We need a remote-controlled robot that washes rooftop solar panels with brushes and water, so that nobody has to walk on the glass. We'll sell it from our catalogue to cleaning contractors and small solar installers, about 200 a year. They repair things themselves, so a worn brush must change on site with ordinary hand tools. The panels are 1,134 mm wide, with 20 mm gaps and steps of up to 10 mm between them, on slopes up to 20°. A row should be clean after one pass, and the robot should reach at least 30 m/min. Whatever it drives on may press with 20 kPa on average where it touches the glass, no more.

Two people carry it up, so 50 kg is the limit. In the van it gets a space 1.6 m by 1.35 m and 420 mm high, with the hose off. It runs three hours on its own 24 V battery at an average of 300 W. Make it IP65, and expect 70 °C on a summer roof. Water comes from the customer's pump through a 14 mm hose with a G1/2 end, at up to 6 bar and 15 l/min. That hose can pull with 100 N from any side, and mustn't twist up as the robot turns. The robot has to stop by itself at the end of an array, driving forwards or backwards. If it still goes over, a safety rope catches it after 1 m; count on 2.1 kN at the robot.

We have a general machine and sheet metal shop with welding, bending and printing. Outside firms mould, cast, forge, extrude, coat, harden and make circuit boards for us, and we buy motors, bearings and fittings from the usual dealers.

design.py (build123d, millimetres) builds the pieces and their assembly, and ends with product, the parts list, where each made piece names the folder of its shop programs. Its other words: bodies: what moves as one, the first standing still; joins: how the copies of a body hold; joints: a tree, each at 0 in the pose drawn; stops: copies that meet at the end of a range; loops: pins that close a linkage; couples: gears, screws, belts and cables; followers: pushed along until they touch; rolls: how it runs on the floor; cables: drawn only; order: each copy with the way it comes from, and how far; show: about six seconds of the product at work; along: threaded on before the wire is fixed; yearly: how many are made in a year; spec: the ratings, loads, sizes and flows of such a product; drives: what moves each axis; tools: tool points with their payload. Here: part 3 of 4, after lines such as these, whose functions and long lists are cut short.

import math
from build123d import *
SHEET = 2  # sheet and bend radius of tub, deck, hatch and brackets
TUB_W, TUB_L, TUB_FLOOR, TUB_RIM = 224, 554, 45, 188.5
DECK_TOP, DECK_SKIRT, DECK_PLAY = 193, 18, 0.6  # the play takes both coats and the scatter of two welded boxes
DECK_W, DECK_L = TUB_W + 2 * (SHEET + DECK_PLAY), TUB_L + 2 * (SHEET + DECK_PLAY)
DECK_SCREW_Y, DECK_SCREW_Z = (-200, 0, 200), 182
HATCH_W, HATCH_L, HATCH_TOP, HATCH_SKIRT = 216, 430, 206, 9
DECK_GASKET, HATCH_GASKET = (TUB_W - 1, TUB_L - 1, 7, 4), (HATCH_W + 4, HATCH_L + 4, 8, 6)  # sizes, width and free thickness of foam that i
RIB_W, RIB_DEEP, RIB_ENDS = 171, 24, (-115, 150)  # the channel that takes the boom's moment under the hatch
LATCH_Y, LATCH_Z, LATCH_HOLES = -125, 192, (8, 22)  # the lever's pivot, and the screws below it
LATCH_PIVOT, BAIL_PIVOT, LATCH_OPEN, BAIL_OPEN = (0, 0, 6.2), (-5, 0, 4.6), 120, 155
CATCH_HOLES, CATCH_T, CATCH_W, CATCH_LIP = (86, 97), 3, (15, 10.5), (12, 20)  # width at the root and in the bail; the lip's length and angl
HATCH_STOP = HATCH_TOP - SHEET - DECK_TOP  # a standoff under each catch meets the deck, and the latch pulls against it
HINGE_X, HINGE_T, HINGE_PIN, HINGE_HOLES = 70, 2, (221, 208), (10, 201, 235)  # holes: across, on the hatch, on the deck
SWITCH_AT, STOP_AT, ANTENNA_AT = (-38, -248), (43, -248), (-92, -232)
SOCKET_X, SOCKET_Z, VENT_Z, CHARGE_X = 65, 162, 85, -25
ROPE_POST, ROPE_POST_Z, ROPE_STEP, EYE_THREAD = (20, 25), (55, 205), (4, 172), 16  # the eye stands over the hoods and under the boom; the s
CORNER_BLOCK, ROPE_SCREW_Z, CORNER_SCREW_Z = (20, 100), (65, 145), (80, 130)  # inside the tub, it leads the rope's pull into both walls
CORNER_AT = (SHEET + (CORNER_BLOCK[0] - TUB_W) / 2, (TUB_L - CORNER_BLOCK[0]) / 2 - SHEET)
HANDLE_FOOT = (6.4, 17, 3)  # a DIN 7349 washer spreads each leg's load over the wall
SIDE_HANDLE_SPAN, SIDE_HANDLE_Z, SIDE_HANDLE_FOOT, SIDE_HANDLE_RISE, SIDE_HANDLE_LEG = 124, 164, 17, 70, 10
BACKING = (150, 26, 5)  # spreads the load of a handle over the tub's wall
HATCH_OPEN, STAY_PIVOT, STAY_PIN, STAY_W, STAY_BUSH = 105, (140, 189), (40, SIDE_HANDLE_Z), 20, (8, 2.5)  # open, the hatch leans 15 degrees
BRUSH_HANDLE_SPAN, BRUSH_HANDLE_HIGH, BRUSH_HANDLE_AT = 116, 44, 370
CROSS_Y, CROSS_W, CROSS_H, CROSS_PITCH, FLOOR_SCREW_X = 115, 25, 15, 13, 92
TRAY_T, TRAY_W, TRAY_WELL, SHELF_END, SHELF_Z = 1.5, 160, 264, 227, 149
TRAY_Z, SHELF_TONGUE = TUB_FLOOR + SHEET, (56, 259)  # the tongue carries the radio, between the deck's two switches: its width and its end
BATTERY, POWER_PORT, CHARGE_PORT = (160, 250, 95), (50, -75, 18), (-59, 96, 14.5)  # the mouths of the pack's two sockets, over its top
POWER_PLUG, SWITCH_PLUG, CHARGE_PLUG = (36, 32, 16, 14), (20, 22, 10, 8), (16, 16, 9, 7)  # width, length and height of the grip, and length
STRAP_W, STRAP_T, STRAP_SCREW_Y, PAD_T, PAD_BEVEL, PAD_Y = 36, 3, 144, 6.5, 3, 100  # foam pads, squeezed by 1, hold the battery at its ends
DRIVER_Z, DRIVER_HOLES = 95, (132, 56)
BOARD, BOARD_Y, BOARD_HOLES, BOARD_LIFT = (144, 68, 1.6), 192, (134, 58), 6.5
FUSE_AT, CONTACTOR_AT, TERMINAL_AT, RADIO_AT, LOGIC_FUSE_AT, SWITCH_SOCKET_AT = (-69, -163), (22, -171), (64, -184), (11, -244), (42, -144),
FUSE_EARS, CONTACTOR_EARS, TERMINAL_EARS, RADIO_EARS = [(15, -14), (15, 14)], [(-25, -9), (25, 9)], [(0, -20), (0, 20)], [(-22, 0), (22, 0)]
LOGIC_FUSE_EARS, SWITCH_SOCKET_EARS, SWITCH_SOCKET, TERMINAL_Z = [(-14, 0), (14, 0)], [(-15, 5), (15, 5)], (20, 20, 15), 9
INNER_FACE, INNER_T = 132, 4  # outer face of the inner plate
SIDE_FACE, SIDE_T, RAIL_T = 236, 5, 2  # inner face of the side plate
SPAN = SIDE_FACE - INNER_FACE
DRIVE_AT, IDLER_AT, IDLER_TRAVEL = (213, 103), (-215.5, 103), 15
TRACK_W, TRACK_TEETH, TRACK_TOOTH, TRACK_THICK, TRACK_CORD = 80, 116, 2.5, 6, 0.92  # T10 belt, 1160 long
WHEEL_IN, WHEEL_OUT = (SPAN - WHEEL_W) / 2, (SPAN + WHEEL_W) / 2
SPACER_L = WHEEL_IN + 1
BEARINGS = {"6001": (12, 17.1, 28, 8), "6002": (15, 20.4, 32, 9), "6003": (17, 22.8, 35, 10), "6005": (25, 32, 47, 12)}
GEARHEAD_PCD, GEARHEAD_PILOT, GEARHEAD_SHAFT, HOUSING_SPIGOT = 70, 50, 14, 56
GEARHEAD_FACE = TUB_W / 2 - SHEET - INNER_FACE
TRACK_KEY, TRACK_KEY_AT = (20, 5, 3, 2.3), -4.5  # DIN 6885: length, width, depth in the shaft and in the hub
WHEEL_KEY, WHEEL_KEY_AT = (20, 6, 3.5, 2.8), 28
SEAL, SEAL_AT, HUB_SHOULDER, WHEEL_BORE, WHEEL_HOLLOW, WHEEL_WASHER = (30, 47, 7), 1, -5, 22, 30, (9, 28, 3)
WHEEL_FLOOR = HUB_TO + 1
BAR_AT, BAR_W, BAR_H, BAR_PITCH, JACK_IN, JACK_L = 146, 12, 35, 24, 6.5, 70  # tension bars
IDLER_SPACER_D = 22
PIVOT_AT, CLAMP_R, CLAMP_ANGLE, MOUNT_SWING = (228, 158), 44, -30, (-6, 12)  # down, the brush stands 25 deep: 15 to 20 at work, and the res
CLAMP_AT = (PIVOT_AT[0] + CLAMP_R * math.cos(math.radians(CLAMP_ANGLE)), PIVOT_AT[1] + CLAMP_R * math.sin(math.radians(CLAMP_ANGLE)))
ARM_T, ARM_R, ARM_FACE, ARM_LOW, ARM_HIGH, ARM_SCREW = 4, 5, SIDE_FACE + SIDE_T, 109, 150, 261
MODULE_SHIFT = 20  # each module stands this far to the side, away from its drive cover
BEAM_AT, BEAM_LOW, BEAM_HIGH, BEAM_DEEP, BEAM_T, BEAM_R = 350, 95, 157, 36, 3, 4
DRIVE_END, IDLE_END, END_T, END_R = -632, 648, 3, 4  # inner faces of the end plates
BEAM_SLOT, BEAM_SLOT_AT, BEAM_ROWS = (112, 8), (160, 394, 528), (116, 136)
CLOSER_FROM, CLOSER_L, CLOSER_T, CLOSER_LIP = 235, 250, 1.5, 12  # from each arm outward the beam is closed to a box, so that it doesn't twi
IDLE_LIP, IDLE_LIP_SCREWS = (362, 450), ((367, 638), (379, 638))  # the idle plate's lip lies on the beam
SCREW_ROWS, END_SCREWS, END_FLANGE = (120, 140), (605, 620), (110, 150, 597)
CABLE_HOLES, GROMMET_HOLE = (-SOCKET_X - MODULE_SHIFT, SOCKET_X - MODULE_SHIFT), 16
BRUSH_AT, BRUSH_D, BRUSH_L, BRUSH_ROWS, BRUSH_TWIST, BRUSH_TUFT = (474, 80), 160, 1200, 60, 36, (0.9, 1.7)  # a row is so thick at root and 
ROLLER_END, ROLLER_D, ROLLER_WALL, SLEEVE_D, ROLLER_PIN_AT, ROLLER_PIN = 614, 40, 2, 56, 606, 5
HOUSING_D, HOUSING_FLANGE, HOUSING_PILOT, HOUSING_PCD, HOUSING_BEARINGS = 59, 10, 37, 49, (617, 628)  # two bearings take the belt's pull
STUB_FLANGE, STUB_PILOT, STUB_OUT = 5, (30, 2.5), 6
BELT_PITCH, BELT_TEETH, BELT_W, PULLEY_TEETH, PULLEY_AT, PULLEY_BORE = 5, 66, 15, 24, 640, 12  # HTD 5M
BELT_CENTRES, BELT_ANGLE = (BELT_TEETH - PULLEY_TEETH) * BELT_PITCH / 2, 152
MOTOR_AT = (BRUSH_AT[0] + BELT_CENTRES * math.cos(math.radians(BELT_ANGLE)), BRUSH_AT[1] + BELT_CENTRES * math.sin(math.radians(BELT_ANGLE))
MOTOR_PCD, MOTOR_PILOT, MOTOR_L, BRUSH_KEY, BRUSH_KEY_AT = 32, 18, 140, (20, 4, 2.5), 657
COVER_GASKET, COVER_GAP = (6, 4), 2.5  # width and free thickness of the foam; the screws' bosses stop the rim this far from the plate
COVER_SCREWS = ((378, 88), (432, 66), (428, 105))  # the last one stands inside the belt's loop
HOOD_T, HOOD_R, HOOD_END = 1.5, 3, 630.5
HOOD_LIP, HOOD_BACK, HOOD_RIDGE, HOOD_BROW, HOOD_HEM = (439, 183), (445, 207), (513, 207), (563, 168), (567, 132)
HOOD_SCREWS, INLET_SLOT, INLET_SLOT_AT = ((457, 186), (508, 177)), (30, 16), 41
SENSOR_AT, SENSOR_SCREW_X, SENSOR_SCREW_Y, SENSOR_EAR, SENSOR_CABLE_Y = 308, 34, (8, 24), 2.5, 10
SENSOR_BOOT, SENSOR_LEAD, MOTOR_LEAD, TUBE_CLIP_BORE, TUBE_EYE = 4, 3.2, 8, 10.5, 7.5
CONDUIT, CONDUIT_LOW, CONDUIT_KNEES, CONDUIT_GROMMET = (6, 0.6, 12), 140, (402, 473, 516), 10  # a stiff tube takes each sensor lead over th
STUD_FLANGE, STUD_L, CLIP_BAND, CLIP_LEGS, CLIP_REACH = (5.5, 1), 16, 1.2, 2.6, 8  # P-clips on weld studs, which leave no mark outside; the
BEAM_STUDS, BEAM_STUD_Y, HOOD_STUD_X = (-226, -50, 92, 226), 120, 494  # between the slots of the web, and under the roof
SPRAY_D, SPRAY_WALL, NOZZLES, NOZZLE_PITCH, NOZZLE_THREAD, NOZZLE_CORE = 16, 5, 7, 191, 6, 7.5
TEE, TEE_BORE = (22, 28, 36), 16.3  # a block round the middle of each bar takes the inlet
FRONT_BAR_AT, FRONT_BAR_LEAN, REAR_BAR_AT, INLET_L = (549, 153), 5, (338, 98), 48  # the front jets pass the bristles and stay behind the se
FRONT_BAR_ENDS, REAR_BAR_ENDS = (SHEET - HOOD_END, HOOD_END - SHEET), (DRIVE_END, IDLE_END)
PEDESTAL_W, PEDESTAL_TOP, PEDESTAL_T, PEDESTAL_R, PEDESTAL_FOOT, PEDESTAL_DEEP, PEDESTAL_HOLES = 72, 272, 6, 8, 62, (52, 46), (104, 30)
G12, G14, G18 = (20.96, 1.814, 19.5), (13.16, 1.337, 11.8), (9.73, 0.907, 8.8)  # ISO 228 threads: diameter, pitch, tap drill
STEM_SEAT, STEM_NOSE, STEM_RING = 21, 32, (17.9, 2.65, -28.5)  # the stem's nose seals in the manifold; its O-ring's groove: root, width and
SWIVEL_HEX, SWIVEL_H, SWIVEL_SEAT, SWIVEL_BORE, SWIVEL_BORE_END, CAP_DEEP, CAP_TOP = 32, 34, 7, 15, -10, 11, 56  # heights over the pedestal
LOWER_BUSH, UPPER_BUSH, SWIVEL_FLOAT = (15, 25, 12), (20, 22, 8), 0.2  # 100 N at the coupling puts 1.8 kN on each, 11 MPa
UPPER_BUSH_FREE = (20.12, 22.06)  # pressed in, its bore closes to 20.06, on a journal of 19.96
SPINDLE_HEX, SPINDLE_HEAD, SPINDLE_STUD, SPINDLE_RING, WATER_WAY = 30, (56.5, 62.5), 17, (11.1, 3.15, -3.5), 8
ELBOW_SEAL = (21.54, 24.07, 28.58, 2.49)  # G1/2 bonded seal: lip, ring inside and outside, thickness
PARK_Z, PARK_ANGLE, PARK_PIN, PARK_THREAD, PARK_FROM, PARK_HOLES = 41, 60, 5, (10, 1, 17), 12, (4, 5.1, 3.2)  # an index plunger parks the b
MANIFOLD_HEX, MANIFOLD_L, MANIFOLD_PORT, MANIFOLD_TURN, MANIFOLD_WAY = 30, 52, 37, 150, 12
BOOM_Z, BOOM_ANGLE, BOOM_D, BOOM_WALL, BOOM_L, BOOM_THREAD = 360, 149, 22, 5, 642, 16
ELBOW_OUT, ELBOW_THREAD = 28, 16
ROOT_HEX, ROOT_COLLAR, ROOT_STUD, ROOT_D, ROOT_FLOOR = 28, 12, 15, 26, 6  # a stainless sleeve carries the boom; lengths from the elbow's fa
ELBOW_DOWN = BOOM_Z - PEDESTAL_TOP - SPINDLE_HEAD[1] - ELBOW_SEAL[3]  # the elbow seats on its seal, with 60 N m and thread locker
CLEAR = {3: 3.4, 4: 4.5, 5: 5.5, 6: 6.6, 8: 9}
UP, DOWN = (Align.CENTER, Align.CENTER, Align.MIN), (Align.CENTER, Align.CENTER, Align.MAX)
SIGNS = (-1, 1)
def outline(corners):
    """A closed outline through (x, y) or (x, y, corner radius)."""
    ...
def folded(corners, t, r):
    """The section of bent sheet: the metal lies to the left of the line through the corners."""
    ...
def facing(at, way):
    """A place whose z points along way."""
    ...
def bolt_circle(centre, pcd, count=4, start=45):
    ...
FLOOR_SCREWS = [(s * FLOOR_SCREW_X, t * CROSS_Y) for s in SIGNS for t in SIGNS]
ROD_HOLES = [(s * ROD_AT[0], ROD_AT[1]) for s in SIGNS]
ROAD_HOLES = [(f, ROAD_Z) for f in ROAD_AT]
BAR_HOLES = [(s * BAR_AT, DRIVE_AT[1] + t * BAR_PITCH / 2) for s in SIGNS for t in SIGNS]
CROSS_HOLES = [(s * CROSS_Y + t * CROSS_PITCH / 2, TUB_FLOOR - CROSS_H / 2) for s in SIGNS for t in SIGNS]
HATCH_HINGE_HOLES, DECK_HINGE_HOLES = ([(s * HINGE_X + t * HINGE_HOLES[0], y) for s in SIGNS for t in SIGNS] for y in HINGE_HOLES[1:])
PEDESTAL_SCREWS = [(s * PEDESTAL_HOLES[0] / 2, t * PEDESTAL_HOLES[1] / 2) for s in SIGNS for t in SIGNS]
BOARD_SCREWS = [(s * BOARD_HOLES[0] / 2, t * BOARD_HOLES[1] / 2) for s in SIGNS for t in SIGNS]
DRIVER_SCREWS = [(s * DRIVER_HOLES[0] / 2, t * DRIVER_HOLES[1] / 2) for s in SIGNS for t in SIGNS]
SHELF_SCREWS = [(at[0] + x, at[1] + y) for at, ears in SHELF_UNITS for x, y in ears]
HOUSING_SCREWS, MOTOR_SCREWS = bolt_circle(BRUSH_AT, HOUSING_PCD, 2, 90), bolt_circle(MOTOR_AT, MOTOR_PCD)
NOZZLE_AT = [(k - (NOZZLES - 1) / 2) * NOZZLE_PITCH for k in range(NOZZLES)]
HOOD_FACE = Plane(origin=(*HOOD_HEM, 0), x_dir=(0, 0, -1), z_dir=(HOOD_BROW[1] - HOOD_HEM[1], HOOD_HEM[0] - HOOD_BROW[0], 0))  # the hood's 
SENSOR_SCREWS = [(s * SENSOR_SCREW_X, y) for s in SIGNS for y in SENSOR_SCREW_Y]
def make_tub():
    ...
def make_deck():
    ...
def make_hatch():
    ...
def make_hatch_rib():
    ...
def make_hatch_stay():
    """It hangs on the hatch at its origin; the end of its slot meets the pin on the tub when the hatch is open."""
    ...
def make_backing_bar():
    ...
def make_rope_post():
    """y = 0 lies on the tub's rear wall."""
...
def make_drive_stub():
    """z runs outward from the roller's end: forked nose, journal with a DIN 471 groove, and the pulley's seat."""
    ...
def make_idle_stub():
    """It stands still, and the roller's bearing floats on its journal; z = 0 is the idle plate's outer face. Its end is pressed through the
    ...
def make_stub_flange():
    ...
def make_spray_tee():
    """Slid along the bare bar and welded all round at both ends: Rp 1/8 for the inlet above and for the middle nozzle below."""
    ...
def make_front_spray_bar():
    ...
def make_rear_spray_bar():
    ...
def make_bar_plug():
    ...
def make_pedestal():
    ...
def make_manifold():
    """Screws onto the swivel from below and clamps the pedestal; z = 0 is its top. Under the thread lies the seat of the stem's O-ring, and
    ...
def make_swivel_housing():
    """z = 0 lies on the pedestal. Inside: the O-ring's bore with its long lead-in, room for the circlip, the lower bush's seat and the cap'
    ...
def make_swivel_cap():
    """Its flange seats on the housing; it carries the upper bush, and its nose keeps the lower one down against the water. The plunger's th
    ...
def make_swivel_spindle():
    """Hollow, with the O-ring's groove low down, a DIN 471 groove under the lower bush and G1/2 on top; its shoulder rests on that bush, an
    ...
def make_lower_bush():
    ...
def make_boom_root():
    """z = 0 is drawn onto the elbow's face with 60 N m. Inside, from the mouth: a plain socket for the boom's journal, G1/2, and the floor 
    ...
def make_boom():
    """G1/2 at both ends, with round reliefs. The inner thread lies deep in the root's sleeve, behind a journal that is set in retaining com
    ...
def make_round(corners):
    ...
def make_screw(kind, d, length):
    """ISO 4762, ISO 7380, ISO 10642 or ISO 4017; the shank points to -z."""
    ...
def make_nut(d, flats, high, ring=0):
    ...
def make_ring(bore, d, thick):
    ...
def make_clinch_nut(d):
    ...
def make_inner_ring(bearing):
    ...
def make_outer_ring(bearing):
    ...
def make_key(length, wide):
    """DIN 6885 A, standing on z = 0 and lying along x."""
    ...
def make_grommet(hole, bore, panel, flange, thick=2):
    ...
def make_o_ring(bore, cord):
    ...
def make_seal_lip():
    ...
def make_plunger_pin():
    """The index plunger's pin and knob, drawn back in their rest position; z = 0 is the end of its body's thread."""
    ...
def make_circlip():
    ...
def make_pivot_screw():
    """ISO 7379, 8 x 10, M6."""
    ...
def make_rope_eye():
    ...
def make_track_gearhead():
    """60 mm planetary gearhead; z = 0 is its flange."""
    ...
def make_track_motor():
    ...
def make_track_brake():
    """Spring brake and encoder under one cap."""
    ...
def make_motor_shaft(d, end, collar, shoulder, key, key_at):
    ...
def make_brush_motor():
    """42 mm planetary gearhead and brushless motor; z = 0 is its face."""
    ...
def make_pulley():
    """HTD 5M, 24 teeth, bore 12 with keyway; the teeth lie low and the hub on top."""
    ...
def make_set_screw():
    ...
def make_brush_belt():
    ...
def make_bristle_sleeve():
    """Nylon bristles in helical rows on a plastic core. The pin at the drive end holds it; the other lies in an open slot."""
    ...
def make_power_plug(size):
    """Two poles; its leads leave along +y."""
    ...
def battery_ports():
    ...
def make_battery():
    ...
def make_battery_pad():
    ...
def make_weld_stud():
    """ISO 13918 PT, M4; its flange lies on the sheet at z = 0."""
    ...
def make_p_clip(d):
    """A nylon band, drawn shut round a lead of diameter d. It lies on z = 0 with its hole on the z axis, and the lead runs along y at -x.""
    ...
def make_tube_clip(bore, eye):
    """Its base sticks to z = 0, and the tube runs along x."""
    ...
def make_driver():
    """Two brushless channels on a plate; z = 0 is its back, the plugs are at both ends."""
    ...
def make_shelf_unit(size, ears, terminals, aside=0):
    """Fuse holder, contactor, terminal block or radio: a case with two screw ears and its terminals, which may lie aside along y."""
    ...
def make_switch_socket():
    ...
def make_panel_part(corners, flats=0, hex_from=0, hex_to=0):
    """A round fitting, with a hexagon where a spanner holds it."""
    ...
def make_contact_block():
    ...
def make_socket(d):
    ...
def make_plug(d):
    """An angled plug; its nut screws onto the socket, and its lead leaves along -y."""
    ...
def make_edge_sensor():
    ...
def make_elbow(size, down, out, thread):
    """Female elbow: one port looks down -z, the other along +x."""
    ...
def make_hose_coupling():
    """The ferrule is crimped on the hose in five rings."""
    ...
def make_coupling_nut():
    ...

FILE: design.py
def make_latch_base():
    """Toggle latch 50 x 18, shut: its back lies on z = 0 and the bail reaches along +x."""
    with BuildPart() as base:
        with Locations((-11.75, 0, 0)):
            Box(30.5, 9.7, 1, align=UP)
        extrude(Plane.XZ * outline([(-3.5, 0), (3.5, 0), (3.5, 9.5, 3), (-3.5, 9.5, 3)]), amount=4.85, both=True)
        with Locations((0, 0, 1)):
            Box(8, 7.7, 10, align=UP, mode=Mode.SUBTRACT)
        with Locations(*[(-x, 0, 1) for x in LATCH_HOLES]):
            Hole(1.6)
        with Locations(facing(LATCH_PIVOT, (0, 1, 0))):
            Cylinder(1.25, 13.4)
    return base.part


def make_latch_lever():
    with BuildPart() as lever:
        extrude(Plane.XZ * outline([(-31, 11), (-31, 9), (-7, 2, 2), (4.5, 1.5, 4), (4.5, 11, 4)]), amount=6, both=True)
        with Locations((0, 0, 10)):
            Box(70, 10, 10, align=DOWN, mode=Mode.SUBTRACT)
        with Locations((5, 0, 10)):
            Box(10, 10, 4, mode=Mode.SUBTRACT)
        with Locations(*[(-x, 0, 11) for x in LATCH_HOLES]):  # the screws pass here
            Hole(3.2, 2)
        for at, r in ((LATCH_PIVOT, 1.3), (BAIL_PIVOT, 1.05)):
            with Locations(facing(at, (0, 1, 0))):
                Hole(r)
    return lever.part


def make_latch_bail():
    with BuildPart() as bail:
        with BuildLine():
            path = FilletPolyline((-6.2, -8, 4.6), (18, -8, 4.6), (18, 8, 4.6), (-6.2, 8, 4.6), radius=2.6)
        with BuildSketch(Plane((-6.2, -8, 4.6), z_dir=(1, 0, 0))):
            Circle(1)
        sweep(path=path)
        with Locations(*[facing((-5, s * 6.5, 4.6), (0, 1, 0)) for s in SIGNS]):
            Cylinder(0.95, 3)
    return bail.part


def make_hinge_leaf(on_hatch):
    """Offset hinge, 36 wide: the deck's leaf is cranked up to the pin."""
    y, z = HINGE_PIN
    with BuildPart() as leaf:
        if on_hatch:
            with Locations((0, (HINGE_HOLES[1] - 8 + y - 4) / 2, HATCH_TOP)):
                Box(36, y - 4 - HINGE_HOLES[1] + 8, HINGE_T, align=UP)
            with Locations((0, y - 3, HATCH_TOP)):
                Box(15.6, 4, HINGE_T, align=UP)
        else:
            extrude(Plane.YZ * folded([(y, z - 4), (y, DECK_TOP), (HINGE_HOLES[2] + 8, DECK_TOP)], HINGE_T, HINGE_T), amount=18, both=True)
            with Locations(*[(s * 13, y + HINGE_T / 2, z - 4) for s in SIGNS]):
                Box(10, HINGE_T, 3, align=UP)
        with Locations(*[facing((x, y, z), (1, 0, 0)) for x in ((0,) if on_hatch else (-13, 13))]):
            Cylinder(3, 15.6 if on_hatch else 10)
        with Locations(facing((0, y, z), (1, 0, 0))):
            Cylinder(1.5 + 0.05 * on_hatch, 36, mode=Mode.SUBTRACT if on_hatch else Mode.ADD)
        with Locations(*[(s * HINGE_HOLES[0], HINGE_HOLES[2 - on_hatch], z) for s in SIGNS]):
            Hole(CLEAR[4] / 2)
    return leaf.part


# ================================================================ where the copies stand
HALVES = (Rot(0, 0, 0), Rot(0, 0, 180))  # left track and front module; right track and rear module
SIDE = Plane((0, 0, 0), x_dir=(0, -1, 0), z_dir=(-1, 0, 0)).location
TRACK, MODULE, FLIP = SIDE * Pos(0, 0, INNER_FACE), SIDE * Pos(0, 0, MODULE_SHIFT), Rot(180, 0, 0)
DRIVE, IDLER = TRACK * Pos(*DRIVE_AT), TRACK * Pos(*IDLER_AT)
ROLLER, MOTOR = (MODULE * Pos(*at) * Rot(0, 0, BELT_ANGLE - 180) for at in (BRUSH_AT, MOTOR_AT))
PULLEYS = [axis * Pos(0, 0, -PULLEY_AT) * FLIP for axis in (ROLLER, MOTOR)]
BRUSH_DRIVE, BRUSH_IDLE = MODULE * Pos(*BRUSH_AT, DRIVE_END), MODULE * Pos(*BRUSH_AT, IDLE_END + END_T)
COVER = MODULE * Pos(0, 0, DRIVE_END - END_T - COVER_GAP)
SENSORS = [MODULE * HOOD_FACE.location * Pos(s * SENSOR_AT, 0) for s in SIGNS]
BARS = [MODULE * Pos(*FRONT_BAR_AT) * Rot(0, 0, FRONT_BAR_LEAN), HALVES[1] * MODULE * Pos(*REAR_BAR_AT)]
LATCHES = [Plane((s * DECK_W / 2, LATCH_Y, LATCH_Z), x_dir=(0, 0, 1), z_dir=(s, 0, 0)).location for s in SIGNS]
END_WALL = Plane((0, -TUB_L / 2, 0), x_dir=(1, 0, 0), z_dir=(0, -1, 0)).location
DRIVER = Plane((0, -TRAY_WELL / 2, DRIVER_Z), x_dir=(1, 0, 0), z_dir=(0, -1, 0)).location
PACK = Pos(0, 0, TRAY_Z + TRAY_T)
SWIVEL, BOOM = Pos(0, 0, PEDESTAL_TOP), Rot(0, 0, BOOM_ANGLE) * Pos(0, 0, BOOM_Z)
MANIFOLD = Pos(0, 0, PEDESTAL_TOP - PEDESTAL_T) * Rot(0, 0, MANIFOLD_TURN)
OUTLETS = [MANIFOLD * facing((0, s * MANIFOLD_HEX / 2, -MANIFOLD_PORT), (0, s, 0)) for s in (1, -1)]  # to the front and to the rear
PLUNGER = SWIVEL * Rot(0, 0, PARK_ANGLE) * facing((PARK_FROM, 0, PARK_Z), (1, 0, 0))
ROOT = BOOM * facing((ELBOW_OUT, 0, 0), (1, 0, 0))
COUPLING = ROOT * Pos(0, 0, ROOT_FLOOR + BOOM_L - 14)
TUB_IN, SIDE_OUT, BOARD_Z = TUB_W / 2 - SHEET, SPAN + SIDE_T, SHELF_Z + BOARD_LIFT
INLETS = [bar * facing((0, TEE[1] / 2, 0), (0, 1, 0)) for bar in BARS]
STAY = Plane((RIB_W / 2, *STAY_PIVOT), x_dir=(0, STAY_PIN[0] - STAY_PIVOT[0], STAY_PIN[1] - STAY_PIVOT[1]), z_dir=(1, 0, 0)).location
STAY_POST, POST_L = facing((RIB_W / 2 + STAY_BUSH[1], *STAY_PIN), (-1, 0, 0)), TUB_IN - BACKING[2] - RIB_W / 2 - STAY_BUSH[1]

ROPE, CHARGE = Pos(CORNER_AT[0], TUB_L / 2), HALVES[1] * END_WALL * Pos(-CHARGE_X, SOCKET_Z)
TUBE_CLIPS = [Rot(0, 0, 55) * Pos(145, 0, HATCH_TOP), Plane((56, DECK_L / 2, DECK_SCREW_Z), x_dir=(-1, 0, 0), z_dir=(0, 1, 0)).location]  # on the hatch and behind the deck
WEB_STUDS = [Plane((BEAM_AT + BEAM_T, BEAM_STUD_Y, w), x_dir=(0, -1, 0), z_dir=(1, 0, 0)).location for w in BEAM_STUDS]
ROOF_STUDS = [Plane((HOOD_STUD_X, HOOD_RIDGE[1] - HOOD_T, s * (SENSOR_AT + CLIP_REACH + CONDUIT[0] / 2)), x_dir=(0, 0, s), z_dir=(0, -1, 0)).location for s in SIGNS]
LEAD_CLIPS, CONDUIT_CLIPS = ([stud * Pos(0, 0, STUD_FLANGE[1]) for stud in studs] for studs in (WEB_STUDS, ROOF_STUDS))
MOTOR_CLIP = LEAD_CLIPS[0] * Pos(0, 0, CLIP_LEGS) * Rot(0, 0, 180)  # it shares the first stud
CLIP_TOPS = [clip * Pos(0, 0, CLIP_LEGS) for clip in (MOTOR_CLIP, *LEAD_CLIPS[1:], *CONDUIT_CLIPS)]
BACK, AHEAD = (-1, 0, 0), (1, 0, 0)


def twice(frame, *places):
    return [half * frame * place for half in HALVES for place in places or [Pos()]]


def up(points, z):
    return [Pos(*p, z) for p in points]


def down(points, z):
    return [Pos(*p, z) * FLIP for p in points]


def outward(points, z):
    """On both sides, z from the middle, looking away from it; the left ones come first."""
    return up(points, z) + down(points, -z)


def inward(points, z):
    return down(points, z) + up(points, -z)


def axle_ends(z):
    return [Pos(0, 0, z), Pos(0, 0, SPAN - z) * FLIP]


PLACES = {
    # body
    "Tub": [Pos()],
    "Tub nut": twice(SIDE, *down([(y, DECK_SCREW_Z) for y in DECK_SCREW_Y], TUB_IN)),
    "Latch nut": [latch * Pos(-x, 0, TUB_IN - DECK_W / 2) * FLIP for latch in LATCHES for x in LATCH_HOLES],
    "Cross member": twice(Pos(0, -CROSS_Y, TUB_FLOOR - CROSS_H / 2)),
    "Floor screw": up(FLOOR_SCREWS, TRAY_Z + TRAY_T),
    "Side handle": twice(HALVES[1] * Pos(TUB_W / 2 + HANDLE_FOOT[2], 0, SIDE_HANDLE_Z)),
    "Handle foot": twice(SIDE, *up([(s * SIDE_HANDLE_SPAN / 2, SIDE_HANDLE_Z) for s in SIGNS], TUB_W / 2)),
    "Backing bar": twice(SIDE * Pos(0, SIDE_HANDLE_Z, TUB_IN) * FLIP),
    "Side handle screw": twice(SIDE, *down([(s * SIDE_HANDLE_SPAN / 2, SIDE_HANDLE_Z) for s in SIGNS], TUB_IN - BACKING[2])),
    "Motor socket": twice(END_WALL * Pos(SOCKET_X, SOCKET_Z)),
    "Motor socket nut": twice(END_WALL * Pos(SOCKET_X, SOCKET_Z, -SHEET) * FLIP),
    "Motor plug": twice(END_WALL * Pos(SOCKET_X, SOCKET_Z, 2)),
    "Sensor socket": twice(END_WALL * Pos(-SOCKET_X, SOCKET_Z)),
    "Sensor socket nut": twice(END_WALL * Pos(-SOCKET_X, SOCKET_Z, -SHEET) * FLIP),
    "Sensor plug": twice(END_WALL * Pos(-SOCKET_X, SOCKET_Z, 2)),
    "Charging socket": [CHARGE],
    "Charging socket nut": [CHARGE * Pos(0, 0, -SHEET) * FLIP],
    "Charging cap": [CHARGE * Pos(0, 0, 2)],
    "Vent": [END_WALL * Pos(0, VENT_Z)],
    "Vent nut": [END_WALL * Pos(0, VENT_Z, -SHEET) * FLIP],
    "Corner block": [Pos(*CORNER_AT)],
    "Corner screw": [facing((-TUB_W / 2, CORNER_AT[1], z), BACK) for z in CORNER_SCREW_Z],
    "Rope post": [ROPE],
    "Rope eye": [ROPE * Pos(0, (ROPE_POST[1] + ROPE_STEP[0]) / 2, ROPE_POST_Z[1])],
    "Eye screw": [ROPE * facing((0, ROPE_POST[1], z), (0, 1, 0)) for z in ROPE_SCREW_Z],
    # equipment
    "Equipment tray": [Pos(0, 0, TRAY_Z)],
    "Shelf nut": down(SHELF_SCREWS, SHELF_Z - TRAY_T),
    "Shelf screw": up(SHELF_SCREWS, SHELF_Z + 2.5),
    "Strap nut": down([(0, s * STRAP_SCREW_Y) for s in SIGNS], SHELF_Z - TRAY_T),
    "Strap screw": up([(0, s * STRAP_SCREW_Y) for s in SIGNS], SHELF_Z + STRAP_T),
    "Battery strap": [Pos(0, 0, SHELF_Z)],
    "Battery": [PACK],
    "Battery plug": [PACK * battery_ports()[0]],
    "Charging plug": [PACK * battery_ports()[1]],
    "Battery pad": twice(DRIVER * Pos(0, 0, -TRAY_T) * FLIP) + up([(0, s * PAD_Y) for s in SIGNS], TRAY_Z + TRAY_T + BATTERY[2]),
    "Motor driver": twice(DRIVER),
    "Driver nut": twice(DRIVER, *down(DRIVER_SCREWS, -TRAY_T)),
    "Driver screw": twice(DRIVER, *up(DRIVER_SCREWS, 3)),
    "Control board": [Pos(0, BOARD_Y, BOARD_Z)],
    "Board standoff": [Pos(0, BOARD_Y) * p for p in up(BOARD_SCREWS, SHELF_Z - TRAY_T)],
    "Board screw": [Pos(0, BOARD_Y) * p for p in up(BOARD_SCREWS, BOARD_Z + BOARD[2])],
    "Fuse holder": [Pos(*FUSE_AT, SHELF_Z)],
    "Contactor": [Pos(*CONTACTOR_AT, SHELF_Z)],
    "Terminal block": [Pos(*TERMINAL_AT, SHELF_Z)],
    "Radio receiver": [Pos(*RADIO_AT, SHELF_Z)],
    "Logic fuse": [Pos(*LOGIC_FUSE_AT, SHELF_Z)],
    "Switch socket": [Pos(*SWITCH_SOCKET_AT, SHELF_Z)],
    "Switch plug": [Pos(*SWITCH_SOCKET_AT, SHELF_Z) * Pos(0, SWITCH_SOCKET[1] / 2, TERMINAL_Z)],
    # deck and hatch
    "Deck": [Pos(0, 0, DECK_TOP)],
    "Deck gasket": [Pos(0, 0, DECK_TOP - SHEET - DECK_GASKET[3])],
    "Hatch gasket": [Pos(0, 0, DECK_TOP)],
    "Deck screw": twice(SIDE, *up([(y, DECK_SCREW_Z) for y in DECK_SCREW_Y], DECK_W / 2)),
    "Main switch": [Pos(*SWITCH_AT, DECK_TOP)],
    "Contact block": [Pos(*SWITCH_AT, DECK_TOP - SHEET)],
    "Stop button": [Pos(*STOP_AT, DECK_TOP)],
    "Stop button nut": down([STOP_AT], DECK_TOP - SHEET),
    "Antenna": [Pos(*ANTENNA_AT, DECK_TOP)],
    "Antenna nut": down([ANTENNA_AT], DECK_TOP - SHEET),
    "Hatch": [Pos(0, 0, HATCH_TOP)],
    "Hatch rib": [Pos(0, 0, HATCH_TOP - SHEET)],
    "Hatch stay": [STAY * Pos(0, 0, (STAY_BUSH[1] - SHEET) / 2)],
    "Stay nut": [STAY * Pos(0, 0, -SHEET) * FLIP],
    "Stay bush": [STAY, STAY_POST],
    "Stay washer": [place * Pos(0, 0, STAY_BUSH[1]) for place in (STAY, STAY_POST)],
    "Stay screw": [place * Pos(0, 0, STAY_BUSH[1] + 1.2) for place in (STAY, STAY_POST)],
    "Stay post": [STAY_POST * FLIP],
    "Post screw": [facing((TUB_W / 2, *STAY_PIN), (1, 0, 0))],
    "Hinge deck leaf": [Pos(s * HINGE_X, 0) for s in SIGNS],
    "Hinge hatch leaf": [Pos(s * HINGE_X, 0) for s in SIGNS],
    "Hinge nut": down(DECK_HINGE_HOLES, DECK_TOP - SHEET) + down(HATCH_HINGE_HOLES, HATCH_TOP - SHEET),
    "Hinge screw": up(DECK_HINGE_HOLES, DECK_TOP + HINGE_T) + up(HATCH_HINGE_HOLES, HATCH_TOP + HINGE_T),
    "Catch": [Pos(0, LATCH_Y, HATCH_TOP) * half for half in HALVES[::-1]],
    "Catch nut": down([(s * CATCH_HOLES[0], LATCH_Y) for s in SIGNS], HATCH_TOP - SHEET),
    "Hatch stop": up([(s * CATCH_HOLES[1], LATCH_Y) for s in SIGNS], DECK_TOP),
    "Catch screw": up([(s * x, LATCH_Y) for s in SIGNS for x in CATCH_HOLES], HATCH_TOP + CATCH_T),
    "Latch base": LATCHES,
    "Latch lever": LATCHES,
    "Latch bail": LATCHES,
    "Latch screw": [latch * Pos(-x, 0, 1) for latch in LATCHES for x in LATCH_HOLES],
    # swivel and boom
    "Pedestal": [Pos(0, 0, HATCH_TOP)],
    "Pedestal nut": down(PEDESTAL_SCREWS, HATCH_TOP - 2 * SHEET),
    "Pedestal screw": up(PEDESTAL_SCREWS, HATCH_TOP + PEDESTAL_T),
    "Manifold": [MANIFOLD],
    "Outlet fitting": OUTLETS,
    "Tube clip": TUBE_CLIPS,
    "Swivel housing": [SWIVEL],
    "Stem O-ring": [SWIVEL * Pos(0, 0, STEM_RING[2])],
    "Swivel cap": [SWIVEL * Rot(0, 0, PARK_ANGLE - 90)],
    "Swivel spindle": [SWIVEL],
    "Lower bush": [SWIVEL * Pos(0, 0, SWIVEL_SEAT)],
    "Upper bush": [SWIVEL * Pos(0, 0, CAP_TOP - UPPER_BUSH[2])],
    "Swivel circlip": [SWIVEL * Pos(0, 0, SWIVEL_SEAT - SWIVEL_FLOAT - 1)],
    "Swivel O-ring": [SWIVEL * Pos(0, 0, SPINDLE_RING[2])],
    "Plunger body": [PLUNGER],
    "Plunger pin": [PLUNGER],
    "Plunger nut": [PLUNGER * Pos(0, 0, SWIVEL_HEX / 2 - PARK_FROM)],
    "Elbow seal ring": [SWIVEL * Pos(0, 0, SPINDLE_HEAD[1])],
    "Elbow seal lip": [SWIVEL * Pos(0, 0, SPINDLE_HEAD[1])],
    "Boom elbow": [BOOM],
    "Boom root": [ROOT],
    "Boom": [ROOT * Pos(0, 0, ROOT_FLOOR)],
    "Hose coupling": [COUPLING],
    "Coupling nut": [COUPLING * Pos(0, 0, 6)],
    # track units
    "Inner plate": twice(TRACK * Pos(0, 0, -INNER_T)),
    "Cross screw": twice(TRACK, *up(CROSS_HOLES, 0)),
    "Tension bar": twice(TRACK, *up([(s * BAR_AT, DRIVE_AT[1]) for s in SIGNS], 0)),
    "Tension bar screw": twice(TRACK, *down(BAR_HOLES, -INNER_T)),
    "Jack screw": twice(IDLER, *[facing((IDLER_SPACER_D / 2 + JACK_L, 0, z), AHEAD) for z in (JACK_IN, SPAN - JACK_IN)]),
    "Drive housing": twice(DRIVE),
    "Gearhead screw": twice(DRIVE, *up(bolt_circle((0, 0), GEARHEAD_PCD), 0)),
    "Hub bearing inner": twice(DRIVE * Pos(0, 0, GEARHEAD_FACE + 5)),
    "Hub bearing outer": twice(DRIVE * Pos(0, 0, GEARHEAD_FACE + 5)),
    "Shaft seal": twice(DRIVE * Pos(0, 0, SEAL_AT + SEAL[2]) * FLIP),  # its open side and main lip face the water
    "Track gearhead": twice(DRIVE * Pos(0, 0, GEARHEAD_FACE)),
    "Track motor": twice(DRIVE * Pos(0, 0, GEARHEAD_FACE)),
    "Track brake and encoder": twice(DRIVE * Pos(0, 0, GEARHEAD_FACE)),
    "Track motor shaft": twice(DRIVE * Pos(0, 0, GEARHEAD_FACE)),
    "Track key": twice(DRIVE * Pos(GEARHEAD_SHAFT / 2 - TRACK_KEY[2], 0, TRACK_KEY_AT) * Rot(0, 90, 0)),
    "Drive hub": twice(DRIVE),
    "Wheel key": twice(DRIVE * Pos(WHEEL_BORE / 2 - WHEEL_KEY[2], 0, WHEEL_KEY_AT) * Rot(0, 90, 0)),
    "Drive wheel": twice(DRIVE),
    "Wheel washer": twice(DRIVE * Pos(0, 0, WHEEL_FLOOR)),
    "Wheel screw": twice(DRIVE * Pos(0, 0, WHEEL_FLOOR + WHEEL_WASHER[2])),
    "Stub bearing inner": twice(DRIVE * Pos(0, 0, WHEEL_OUT - BEARINGS["6003"][3])),
    "Stub bearing outer": twice(DRIVE * Pos(0, 0, WHEEL_OUT - BEARINGS["6003"][3])),
    "Stub axle": twice(DRIVE),
    "Stub screw": twice(DRIVE * Pos(0, 0, SIDE_OUT)),
    "Idler": twice(IDLER),
    "Idler axle": twice(IDLER),
    "Idler bearing inner": twice(IDLER, *axle_ends(SPACER_L)),
    "Idler bearing outer": twice(IDLER, *axle_ends(SPACER_L)),
    "Idler spacer": twice(IDLER, *axle_ends(0)),
    "Idler washer": twice(IDLER, Pos(0, 0, -INNER_T) * FLIP, Pos(0, 0, SIDE_OUT)),
    "Idler bolt": twice(IDLER * Pos(0, 0, -INNER_T - 1.6) * FLIP),
    "Idler screw": twice(IDLER * Pos(0, 0, SIDE_OUT + 1.6)),
    "Road wheel": twice(TRACK, *up(ROAD_HOLES, 0)),
    "Road axle": twice(TRACK, *up(ROAD_HOLES, 0)),
    "Road bearing inner": twice(TRACK, *[axle * end for axle in up(ROAD_HOLES, 0) for end in axle_ends(SPACER_L)]),
    "Road bearing outer": twice(TRACK, *[axle * end for axle in up(ROAD_HOLES, 0) for end in axle_ends(SPACER_L)]),
    "Road spacer": twice(TRACK, *[axle * end for axle in up(ROAD_HOLES, 0) for end in axle_ends(0)]),
    "Inner axle screw": twice(TRACK, *down(ROAD_HOLES, -INNER_T)),
    "Outer axle screw": twice(TRACK, *up(ROAD_HOLES, SIDE_OUT + RAIL_T)),
    "Track": twice(TRACK * Pos(0, 0, (SPAN - TRACK_W) / 2)),
    "Tie rod": twice(SIDE, *up(ROD_HOLES, TUB_W / 2)),
    "Tie rod screw": twice(SIDE, *down(ROD_HOLES, TUB_IN)),
    "Side plate": twice(TRACK * Pos(0, 0, SPAN)),
    "Side plate screw": twice(TRACK, *up(BAR_HOLES + ROD_HOLES, SIDE_OUT)),
    "Wheel rail": twice(TRACK * Pos(0, 0, SIDE_OUT)),
    # brush mounts
    "Left arm": twice(SIDE * Pos(0, 0, ARM_FACE)),
    "Right arm": twice(SIDE * Pos(0, 0, -ARM_FACE)),
    "Pivot bush": twice(SIDE, *outward([PIVOT_AT], ARM_FACE + ARM_T)),
    "Pivot screw": twice(SIDE, *outward([PIVOT_AT], SIDE_FACE)),
    "Pivot washer": twice(SIDE, *inward([PIVOT_AT], SIDE_FACE)),
    "Pivot nut": twice(SIDE, *inward([PIVOT_AT], SIDE_FACE - 1.6)),
    "Clamp washer": twice(SIDE, *outward([CLAMP_AT], ARM_FACE + ARM_T)),
    "Clamp screw": twice(SIDE, *outward([CLAMP_AT], ARM_FACE + ARM_T + 1.6)),
    "Clamp nut": twice(SIDE, *inward([CLAMP_AT], SIDE_FACE)),
    # brush modules
    "Arm screw": twice(SIDE, *[facing((BEAM_AT - ARM_T, h, s * ARM_SCREW), BACK) for s in SIGNS for h in SCREW_ROWS]),
    "Beam": twice(MODULE),
    "Beam nut": twice(SIDE, *[facing((BEAM_AT + BEAM_T, h, s * ARM_SCREW), AHEAD) for s in SIGNS for h in SCREW_ROWS]),
    "Beam closer": twice(MODULE, Pos(0, BEAM_LOW + BEAM_HIGH, -CLOSER_FROM) * FLIP, Pos(0, 0, CLOSER_FROM)),
    "Beam grommet": twice(MODULE, *[facing((BEAM_AT, BEAM_ROWS[0], w), BACK) for w in CABLE_HOLES]),
    "Beam stud": twice(MODULE, *WEB_STUDS),
    "Beam clip": twice(MODULE, *LEAD_CLIPS),
    "Motor lead clip": twice(MODULE, MOTOR_CLIP),
    "Clip washer": twice(MODULE, *CLIP_TOPS),
    "Clip nut": twice(MODULE, *[top * Pos(0, 0, 0.8) for top in CLIP_TOPS]),
    "Conduit grommet": twice(MODULE, *[facing((BEAM_AT + BEAM_DEEP, CONDUIT_LOW, s * SENSOR_AT), AHEAD) for s in SIGNS]),
    "Sensor conduit": twice(MODULE, *[Pos(0, 0, s * SENSOR_AT) for s in SIGNS]),
    "Brush handle": twice(MODULE * Plane((BRUSH_HANDLE_AT, BEAM_HIGH, 0), x_dir=(0, 0, 1), z_dir=(0, 1, 0)).location),
    "Brush handle screw": twice(MODULE, *[facing((BRUSH_HANDLE_AT, BEAM_HIGH - BEAM_T, s * BRUSH_HANDLE_SPAN / 2), (0, -1, 0)) for s in SIGNS]),
    "Drive plate": twice(MODULE),
    "Idle plate": twice(MODULE),
    "Lip screw": twice(MODULE, *[facing((x, BEAM_HIGH + END_T, w), (0, 1, 0)) for x, w in IDLE_LIP_SCREWS]),
    "Lip nut": twice(MODULE, *[facing((x, BEAM_HIGH - BEAM_T, w), (0, -1, 0)) for x, w in IDLE_LIP_SCREWS]),
    "Left bracket": twice(MODULE),
    "Right bracket": twice(MODULE),
    "Bracket screw": twice(MODULE, *[facing((BEAM_AT - SHEET, h, s * w), BACK) for s in SIGNS for w in END_SCREWS for h in SCREW_ROWS]),
    "Bracket nut": twice(MODULE, *inward(HOOD_SCREWS, HOOD_END - SHEET)),
    "Hood": twice(MODULE),
    "Hood cap": twice(MODULE, Pos(0, 0, HOOD_END), Pos(0, 0, -HOOD_END - HOOD_T)),
    "Hood screw": twice(MODULE, *outward(HOOD_SCREWS, HOOD_END + HOOD_T)),
    "Hood stud": twice(MODULE, *ROOF_STUDS),
    "Hood clip": twice(MODULE, *CONDUIT_CLIPS),
    "Sensor housing": twice(Pos(), *SENSORS),
    "Edge sensor": twice(Pos(), *SENSORS),
    "Sensor nut": twice(Pos(), *[sensor * p for sensor in SENSORS for p in down(SENSOR_SCREWS, -HOOD_T)]),
    "Sensor screw": twice(Pos(), *[sensor * p for sensor in SENSORS for p in up(SENSOR_SCREWS, SENSOR_EAR)]),
    "Brush housing": twice(BRUSH_DRIVE),
    "Brush housing screw": twice(MODULE, *down(HOUSING_SCREWS, DRIVE_END - END_T)),
    "Brush bearing inner": twice(MODULE, *[Pos(*BRUSH_AT, -at) * FLIP for at in HOUSING_BEARINGS]),
    "Brush bearing outer": twice(MODULE, *[Pos(*BRUSH_AT, -at) * FLIP for at in HOUSING_BEARINGS]),
    "Roller tube": twice(ROLLER),
    "Drive plug": twice(ROLLER * Pos(0, 0, -ROLLER_END) * FLIP),
    "Idle plug": twice(ROLLER * Pos(0, 0, ROLLER_END)),
    "Roller bearing inner": twice(ROLLER * Pos(0, 0, ROLLER_END + IDLE_SEAT)),
    "Roller bearing outer": twice(ROLLER * Pos(0, 0, ROLLER_END + IDLE_SEAT)),
    "Bristle sleeve": twice(ROLLER),
    "Drive stub": twice(ROLLER * Pos(0, 0, -ROLLER_END) * FLIP),
    "Idle stub": twice(BRUSH_IDLE),
    "Stub flange": twice(BRUSH_IDLE),
    "Flange screw": twice(MODULE, *up(HOUSING_SCREWS, IDLE_END + END_T + STUB_FLANGE)),
    "Roller pin": twice(ROLLER, *[facing((0, 0, s * ROLLER_PIN_AT), AHEAD) for s in SIGNS]),
    "Stub circlip": twice(ROLLER * Pos(0, 0, -ROLLER_END - DRIVE_CLIP) * FLIP),
    "Brush motor": twice(MODULE * Pos(*MOTOR_AT, DRIVE_END) * FLIP),
    "Brush motor shaft": twice(MOTOR * Pos(0, 0, DRIVE_END) * FLIP),
    "Brush motor screw": twice(MODULE, *down(MOTOR_SCREWS, DRIVE_END - END_T)),
    "Pulley": twice(Pos(), *PULLEYS),
    "Pulley key": twice(Pos(), *[pulley * Pos(6 - BRUSH_KEY[2], 0, BRUSH_KEY_AT - PULLEY_AT) * Rot(0, 90, 0) for pulley in PULLEYS]),
    "Pulley set screw": twice(Pos(), *[pulley * facing((13.5, 0, 24), AHEAD) for pulley in PULLEYS]),
    "Brush belt": twice(MOTOR * Pos(0, 0, -PULLEY_AT - 10)),
    "Drive cover": twice(COVER),
    "Cover gasket": twice(MODULE * Pos(0, 0, DRIVE_END - END_T - COVER_GASKET[1])),
    "Cover screw": twice(COVER, *down(COVER_SCREWS, 0)),
    "Front spray bar": BARS[:1],
    "Rear spray bar": BARS[1:],
    "Spray tee": BARS,
    "Bar plug": [bar * p for bar, (a, b) in zip(BARS, (FRONT_BAR_ENDS, REAR_BAR_ENDS)) for p in (Pos(0, 0, a) * FLIP, Pos(0, 0, b))],
    "Bar screw": [BARS[0] * p for p in outward([(0, 0)], HOOD_END + HOOD_T)[::-1]] + [BARS[1] * p for p in (Pos(0, 0, DRIVE_END - END_T) * FLIP, Pos(0, 0, IDLE_END + END_T))],
    "Nozzle": [bar * facing((0, -(SPRAY_D if w else TEE[1]) / 2, w), (0, -1, 0)) for bar in BARS for w in NOZZLE_AT],
    "Bar inlet": INLETS,
}


def placed(name, piece):
    return [place * piece for place in PLACES[name]]


if __name__ == "__main__":
    assembly = Compound(children=[
        *placed("Tub", make_tub()),  # Tub
        *placed("Tub nut", make_clinch_nut(4)),  # Tub nut
        *placed("Latch nut", make_clinch_nut(3)),  # Latch nut
        *placed("Cross member", make_cross_member()),  # Cross member
        *placed("Floor screw", make_screw("ISO4762", 5, 16)),  # Floor screw
        *placed("Side handle", make_side_handle()),  # Side handle
        *placed("Handle foot", make_ring(*HANDLE_FOOT)),  # Handle foot
        *placed("Backing bar", make_backing_bar()),  # Backing bar
        *placed("Side handle screw", make_screw("ISO7380", 6, 20)),  # Side handle screw
        *placed("Motor socket", make_socket(20)),  # Motor socket
        *placed("Motor socket nut", make_nut(20, 24, 3)),  # Motor socket nut
        *placed("Motor plug", make_plug(20)),  # Motor plug
        *placed("Sensor socket", make_socket(16)),  # Sensor socket
        *placed("Sensor socket nut", make_nut(16, 19, 3)),  # Sensor socket nut
        *placed("Sensor plug", make_plug(16)),  # Sensor plug
        *placed("Charging socket", make_socket(20)),  # Charging socket
        *placed("Charging socket nut", make_nut(20, 24, 3)),  # Charging socket nut
        *placed("Charging cap", make_round([(20, 0), (24, 0, 0.5), (24, 12, 1.5), (0, 12), (0, 6.5), (20, 6.5)])),  # Charging cap
        *placed("Vent", make_panel_part([(0, -10), (12, -10), (12, 0), (16, 0), (16, 7, 2), (0, 7)], 17, 0, 3)),  # Vent
        *placed("Vent nut", make_nut(12, 17, 5)),  # Vent nut
        *placed("Corner block", make_corner_block()),  # Corner block
        *placed("Corner screw", make_screw("ISO7380", 6, 16)),  # Corner screw
        *placed("Rope post", make_rope_post()),  # Rope post
        *placed("Rope eye", make_rope_eye()),  # Rope eye
        *placed("Eye screw", make_screw("ISO4762", 6, 45)),  # Eye screw
        *placed("Equipment tray", make_equipment_tray()),  # Equipment tray
        *placed("Shelf nut", make_clinch_nut(3)),  # Shelf nut
        *placed("Shelf screw", make_screw("ISO7380", 3, 6)),  # Shelf screw
        *placed("Strap nut", make_clinch_nut(5)),  # Strap nut
        *placed("Strap screw", make_screw("ISO4762", 5, 8)),  # Strap screw
        *placed("Battery strap", make_battery_strap()),  # Battery strap
        *placed("Battery", make_battery()),  # Battery
        *placed("Battery plug", make_power_plug(POWER_PLUG)),  # Battery plug
        *placed("Charging plug", make_power_plug(CHARGE_PLUG)),  # Charging plug
        *placed("Battery pad", make_battery_pad()),  # Battery pad
        *placed("Motor driver", make_driver()),  # Motor driver
        *placed("Driver nut", make_clinch_nut(4)),  # Driver nut
        *placed("Driver screw", make_screw("ISO4762", 4, 8)),  # Driver screw
        *placed("Control board", make_control_board()),  # Control board
        *placed("Board standoff", make_ring(3, 4.2, 8)),  # Board standoff
        *placed("Board screw", make_screw("ISO7380", 3, 6)),  # Board screw
        *placed("Fuse holder", make_shelf_unit((20, 44, 18), FUSE_EARS, (10, 56, 8))),  # Fuse holder
        *placed("Contactor", make_shelf_unit((40, 30, 24), CONTACTOR_EARS, (30, 8, 8), -15)),  # Contactor
        *placed("Terminal block", make_shelf_unit((28, 30, 20), TERMINAL_EARS, (32, 22, 8))),  # Terminal block
        *placed("Radio receiver", make_shelf_unit((34, 26, 14), RADIO_EARS, (16, 28, 5))),  # Radio receiver
        *placed("Logic fuse", make_shelf_unit((18, 12, 16), LOGIC_FUSE_EARS, (8, 14, 5))),  # Logic fuse
        *placed("Switch socket", make_switch_socket()),  # Switch socket
        *placed("Switch plug", make_power_plug(SWITCH_PLUG)),  # Switch plug
        *placed("Deck", make_deck()),  # Deck
        *placed("Deck gasket", make_deck_gasket()),  # Deck gasket
        *placed("Hatch gasket", make_hatch_gasket()),  # Hatch gasket
        *placed("Deck screw", make_screw("ISO7380", 4, 8)),  # Deck screw
        *placed("Main switch", make_round([(0, -14), (22, -14), (22, 0), (42, 0), (42, 14), (38, 19, 1), (0, 19)])),  # Main switch
        *placed("Contact block", make_contact_block()),  # Contact block
        *placed("Stop button", make_round([(0, -36), (19, -36), (19, 0), (27, 0), (27, 12), (24, 12), (24, 14), (29, 14), (29, 20, 2), (0, 20)])),  # Stop button
        *placed("Stop button nut", make_nut(19, 22, 3)),  # Stop button nut
        *placed("Antenna", make_round([(0, -10), (8, -10), (8, 0), (16, 0), (16, 5, 2), (0, 5)])),  # Antenna
        *placed("Antenna nut", make_nut(8, 11, 2.5)),  # Antenna nut
        *placed("Hatch", make_hatch()),  # Hatch
        *placed("Hatch rib", make_hatch_rib()),  # Hatch rib
        *placed("Hatch stay", make_hatch_stay()),  # Hatch stay
        *placed("Stay nut", make_clinch_nut(5)),  # Stay nut
        *placed("Stay bush", make_ring(5.2, *STAY_BUSH)),  # Stay bush
        *placed("Stay washer", make_ring(5.3, 15, 1.2)),  # Stay washer
        *placed("Stay screw", make_screw("ISO7380", 5, 10)),  # Stay screw
        *placed("Stay post", make_ring(5, 12, POST_L)),  # Stay post

        *placed("Post screw", make_screw("ISO7380", 5, 16)),  # Post screw
        *placed("Hinge deck leaf", make_hinge_leaf(False)),  # Hinge deck leaf
        *placed("Hinge hatch leaf", make_hinge_leaf(True)),  # Hinge hatch leaf
        *placed("Hinge nut", make_clinch_nut(4)),  # Hinge nut
        *placed("Hinge screw", make_screw("ISO7380", 4, 8)),  # Hinge screw
        *placed("Catch", make_catch()),  # Catch
        *placed("Catch nut", make_clinch_nut(3)),  # Catch nut
        *placed("Hatch stop", make_nut(3, 5.5, HATCH_STOP)),  # Hatch stop
        *placed("Catch screw", make_screw("ISO7380", 3, 8)),  # Catch screw
        *placed("Latch base", make_latch_base()),  # Latch base
        *placed("Latch lever", make_latch_lever()),  # Latch lever
        *placed("Latch bail", make_latch_bail()),  # Latch bail
        *placed("Latch screw", make_screw("ISO7380", 3, 8)),  # Latch screw
        *placed("Pedestal", make_pedestal()),  # Pedestal
        *placed("Pedestal nut", make_clinch_nut(5)),  # Pedestal nut
        *placed("Pedestal screw", make_screw("ISO4762", 5, 16)),  # Pedestal screw
        *placed("Manifold", make_manifold()),  # Manifold
        *placed("Outlet fitting", make_panel_part([(7, -7), (G14[0], -7), (G14[0], 0), (16.5, 0), (16.5, 19), (14, 19), (14, 22), (10.2, 22), (10.2, 5), (7, 5)], 17, 0, 7)),  # Outlet fitting
        *placed("Tube clip", make_tube_clip(TUBE_CLIP_BORE, TUBE_EYE)),  # Tube clip
        *placed("Swivel housing", make_swivel_housing()),  # Swivel housing
        *placed("Stem O-ring", make_o_ring(17.5, 2)),  # Stem O-ring
        *placed("Swivel cap", make_swivel_cap()),  # Swivel cap
        *placed("Swivel spindle", make_swivel_spindle()),  # Swivel spindle
        *placed("Lower bush", make_lower_bush()),  # Lower bush
        *placed("Upper bush", make_ring(*UPPER_BUSH_FREE, UPPER_BUSH[2])),  # Upper bush
        *placed("Swivel circlip", make_circlip()),  # Swivel circlip
        *placed("Swivel O-ring", make_o_ring(11, 2.5)),  # Swivel O-ring
        *placed("Plunger body", make_panel_part([(PARK_PIN + 0.06, 0), (PARK_THREAD[0], 0, 0.6), (PARK_THREAD[0], PARK_THREAD[2]), (12, PARK_THREAD[2]), (12, PARK_THREAD[2] + 6), (PARK_PIN + 0.06, PARK_THREAD[2] + 6)], 13, PARK_THREAD[2], PARK_THREAD[2] + 6)),  # Plunger body
        *placed("Plunger pin", make_plunger_pin()),  # Plunger pin
        *placed("Plunger nut", make_nut(PARK_THREAD[0], 16, 5)),  # Plunger nut
        *placed("Elbow seal ring", make_ring(*ELBOW_SEAL[1:])),  # Elbow seal ring
        *placed("Elbow seal lip", make_seal_lip()),  # Elbow seal lip
        *placed("Boom elbow", make_elbow(28, ELBOW_DOWN, ELBOW_OUT, G12[0])),  # Boom elbow
        *placed("Boom root", make_boom_root()),  # Boom root
        *placed("Boom", make_boom()),  # Boom
        *placed("Hose coupling", make_hose_coupling()),  # Hose coupling
        *placed("Coupling nut", make_coupling_nut()),  # Coupling nut
        *placed("Inner plate", make_inner_plate()),  # Inner plate
        *placed("Cross screw", make_screw("ISO4762", 5, 16)),  # Cross screw
        *placed("Tension bar", make_tension_bar()),  # Tension bar
        *placed("Tension bar screw", make_screw("ISO4762", 5, 16)),  # Tension bar screw
        *placed("Jack screw", make_screw("ISO4762", 6, JACK_L)),  # Jack screw
        *placed("Drive housing", make_drive_housing()),  # Drive housing
        *placed("Gearhead screw", make_screw("ISO4762", 5, 30)),  # Gearhead screw
        *placed("Hub bearing inner", make_inner_ring("6005")),  # Hub bearing inner
        *placed("Hub bearing outer", make_outer_ring("6005")),  # Hub bearing outer
        *placed("Shaft seal", make_round([(30, 6), (33, 7), (47, 7, 0.3), (47, 0, 0.6), (44, 0), (44, 5), (35, 5), (33, 1), (30, 1.5)])),  # Shaft seal
        *placed("Track gearhead", make_track_gearhead()),  # Track gearhead
        *placed("Track motor", make_track_motor()),  # Track motor
        *placed("Track brake and encoder", make_track_brake()),  # Track brake and encoder
        *placed("Track motor shaft", make_motor_shaft(GEARHEAD_SHAFT, 32, 17, 4.5, TRACK_KEY, TRACK_KEY_AT - GEARHEAD_FACE)),  # Track motor shaft
        *placed("Track key", make_key(*TRACK_KEY[:2])),  # Track key
        *placed("Drive hub", make_drive_hub()),  # Drive hub
        *placed("Wheel key", make_key(*WHEEL_KEY[:2])),  # Wheel key
        *placed("Drive wheel", make_drive_wheel()),  # Drive wheel
        *placed("Wheel washer", make_ring(*WHEEL_WASHER)),  # Wheel washer
        *placed("Wheel screw", make_screw("ISO7380", 8, 16)),  # Wheel screw
        *placed("Stub bearing inner", make_inner_ring("6003")),  # Stub bearing inner
        *placed("Stub bearing outer", make_outer_ring("6003")),  # Stub bearing outer
        *placed("Stub axle", make_stub_axle()),  # Stub axle
        *placed("Stub screw", make_screw("ISO7380", 8, 20)),  # Stub screw
        *placed("Idler", make_idler()),  # Idler
        *placed("Idler axle", make_idler_axle()),  # Idler axle
        *placed("Idler bearing inner", make_inner_ring("6003")),  # Idler bearing inner
        *placed("Idler bearing outer", make_outer_ring("6003")),  # Idler bearing outer
        *placed("Idler spacer", make_idler_spacer()),  # Idler spacer
        *placed("Idler washer", make_ring(8.4, 16, 1.6)),  # Idler washer
        *placed("Idler bolt", make_screw("ISO4017", 8, 16)),  # Idler bolt
        *placed("Idler screw", make_screw("ISO7380", 8, 20)),  # Idler screw
        *placed("Road wheel", make_road_wheel()),  # Road wheel
        *placed("Road axle", make_road_axle()),  # Road axle
        *placed("Road bearing inner", make_inner_ring("6001")),  # Road bearing inner
        *placed("Road bearing outer", make_outer_ring("6001")),  # Road bearing outer
        *placed("Road spacer", make_road_spacer()),  # Road spacer
        *placed("Inner axle screw", make_screw("ISO4762", 6, 16)),  # Inner axle screw
        *placed("Outer axle screw", make_screw("ISO7380", 6, 20)),  # Outer axle screw
        *placed("Track", make_track()),  # Track
        *placed("Tie rod", make_tie_rod()),  # Tie rod
        *placed("Tie rod screw", make_screw("ISO7380", 5, 12)),  # Tie rod screw
        *placed("Side plate", make_side_plate()),  # Side plate
        *placed("Side plate screw", make_screw("ISO10642", 5, 16)),  # Side plate screw
        *placed("Wheel rail", make_wheel_rail()),  # Wheel rail
        *placed("Left arm", make_left_arm()),  # Left arm
        *placed("Right arm", make_right_arm()),  # Right arm
        *placed("Pivot bush", make_round([(8.04, -ARM_T), (10, -ARM_T, 0.5), (10, 0), (15, 0), (15, 1), (8.04, 1)])),  # Pivot bush
        *placed("Pivot screw", make_pivot_screw()),  # Pivot screw
        *placed("Pivot washer", make_ring(6.4, 12, 1.6)),  # Pivot washer
        *placed("Pivot nut", make_nut(6, 10, 5.2, 1.8)),  # Pivot nut
        *placed("Clamp washer", make_ring(8.4, 16, 1.6)),  # Clamp washer
        *placed("Clamp screw", make_screw("ISO7380", 8, 20)),  # Clamp screw
        *placed("Clamp nut", make_nut(8, 13, 6.8, 2.4)),  # Clamp nut
        *placed("Arm screw", make_screw("ISO7380", 6, 12)),  # Arm screw
        *placed("Beam", make_beam()),  # Beam
        *placed("Beam nut", make_clinch_nut(6)),  # Beam nut
        *placed("Beam closer", make_beam_closer()),  # Beam closer
        *placed("Beam grommet", make_grommet(GROMMET_HOLE, 8, BEAM_T, 19, 3.5)),  # Beam grommet
        *placed("Beam stud", make_weld_stud()),  # Beam stud
        *placed("Beam clip", make_p_clip(3)),  # Beam clip
        *placed("Motor lead clip", make_p_clip(MOTOR_LEAD)),  # Motor lead clip
        *placed("Clip washer", make_ring(4.3, 9, 0.8)),  # Clip washer
        *placed("Clip nut", make_nut(4, 7, 3.2, 1.8)),  # Clip nut
        *placed("Conduit grommet", make_grommet(CONDUIT_GROMMET, CONDUIT[0], CLOSER_T, 14)),  # Conduit grommet
        *placed("Sensor conduit", make_sensor_conduit()),  # Sensor conduit
        *placed("Brush handle", make_brush_handle()),  # Brush handle
        *placed("Brush handle screw", make_screw("ISO7380", 5, 10)),  # Brush handle screw
        *placed("Drive plate", make_drive_plate()),  # Drive plate
        *placed("Idle plate", make_idle_plate()),  # Idle plate
        *placed("Lip screw", make_screw("ISO7380", 4, 12)),  # Lip screw
        *placed("Lip nut", make_nut(4, 7, 3.2, 1.8)),  # Lip nut
        *placed("Left bracket", make_left_bracket()),  # Left bracket
        *placed("Right bracket", make_right_bracket()),  # Right bracket
        *placed("Bracket screw", make_screw("ISO7380", 5, 10)),  # Bracket screw
        *placed("Bracket nut", make_clinch_nut(4)),  # Bracket nut
        *placed("Hood", make_hood()),  # Hood
        *placed("Hood cap", make_hood_cap()),  # Hood cap
        *placed("Hood screw", make_screw("ISO7380", 4, 8)),  # Hood screw
        *placed("Hood stud", make_weld_stud()),  # Hood stud
        *placed("Hood clip", make_p_clip(CONDUIT[0])),  # Hood clip
        *placed("Sensor housing", make_sensor_housing()),  # Sensor housing
        *placed("Edge sensor", make_edge_sensor()),  # Edge sensor
        *placed("Sensor nut", make_clinch_nut(3)),  # Sensor nut
        *placed("Sensor screw", make_screw("ISO7380", 3, 6)),  # Sensor screw
        *placed("Brush housing", make_brush_housing()),  # Brush housing
        *placed("Brush housing screw", make_screw("ISO7380", 5, 12)),  # Brush housing screw
        *placed("Brush bearing inner", make_inner_ring("6002")),  # Brush bearing inner
        *placed("Brush bearing outer", make_outer_ring("6002")),  # Brush bearing outer
        *placed("Roller tube", make_roller_tube()),  # Roller tube
        *placed("Drive plug", make_drive_plug()),  # Drive plug
        *placed("Idle plug", make_idle_plug()),  # Idle plug
        *placed("Roller bearing inner", make_inner_ring("6002")),  # Roller bearing inner
        *placed("Roller bearing outer", make_outer_ring("6002")),  # Roller bearing outer
        *placed("Bristle sleeve", make_bristle_sleeve()),  # Bristle sleeve
        *placed("Drive stub", make_drive_stub()),  # Drive stub
        *placed("Idle stub", make_idle_stub()),  # Idle stub
        *placed("Stub flange", make_stub_flange()),  # Stub flange
        *placed("Flange screw", make_screw("ISO7380", 5, 10)),  # Flange screw
        *placed("Roller pin", make_round([(3, -27.5), (5, -27.5, 0.5), (5, 27.5, 0.5), (3, 27.5)])),  # Roller pin
        *placed("Stub circlip", make_circlip()),  # Stub circlip
        *placed("Brush motor", make_brush_motor()),  # Brush motor
        *placed("Brush motor shaft", make_motor_shaft(12, PULLEY_AT + 30 + DRIVE_END, 14, PULLEY_AT + DRIVE_END, BRUSH_KEY, BRUSH_KEY_AT + DRIVE_END)),  # Brush motor shaft
        *placed("Brush motor screw", make_screw("ISO4017", 4, 10)),  # Brush motor screw
        *placed("Pulley", make_pulley()),  # Pulley
        *placed("Pulley key", make_key(*BRUSH_KEY[:2])),  # Pulley key
        *placed("Pulley set screw", make_set_screw()),  # Pulley set screw
        *placed("Brush belt", make_brush_belt()),  # Brush belt
        *placed("Drive cover", make_drive_cover()),  # Drive cover
        *placed("Cover gasket", make_cover_gasket()),  # Cover gasket
        *placed("Cover screw", make_screw("ISO4762", 4, 8)),  # Cover screw
        *placed("Front spray bar", make_front_spray_bar()),  # Front spray bar
        *placed("Rear spray bar", make_rear_spray_bar()),  # Rear spray bar
        *placed("Spray tee", make_spray_tee()),  # Spray tee
        *placed("Bar plug", make_bar_plug()),  # Bar plug
        *placed("Bar screw", make_screw("ISO7380", 5, 12)),  # Bar screw
        *placed("Nozzle", make_panel_part([(5, -5.5), (G18[0], -5.5), (G18[0], 0.5), (11, 0.5), (11, 14), (8.5, 15), (8.5, 21, 1.5), (1.5, 21), (1.5, 17), (5, 15)], 11.5, 0.5, 7)),  # Nozzle
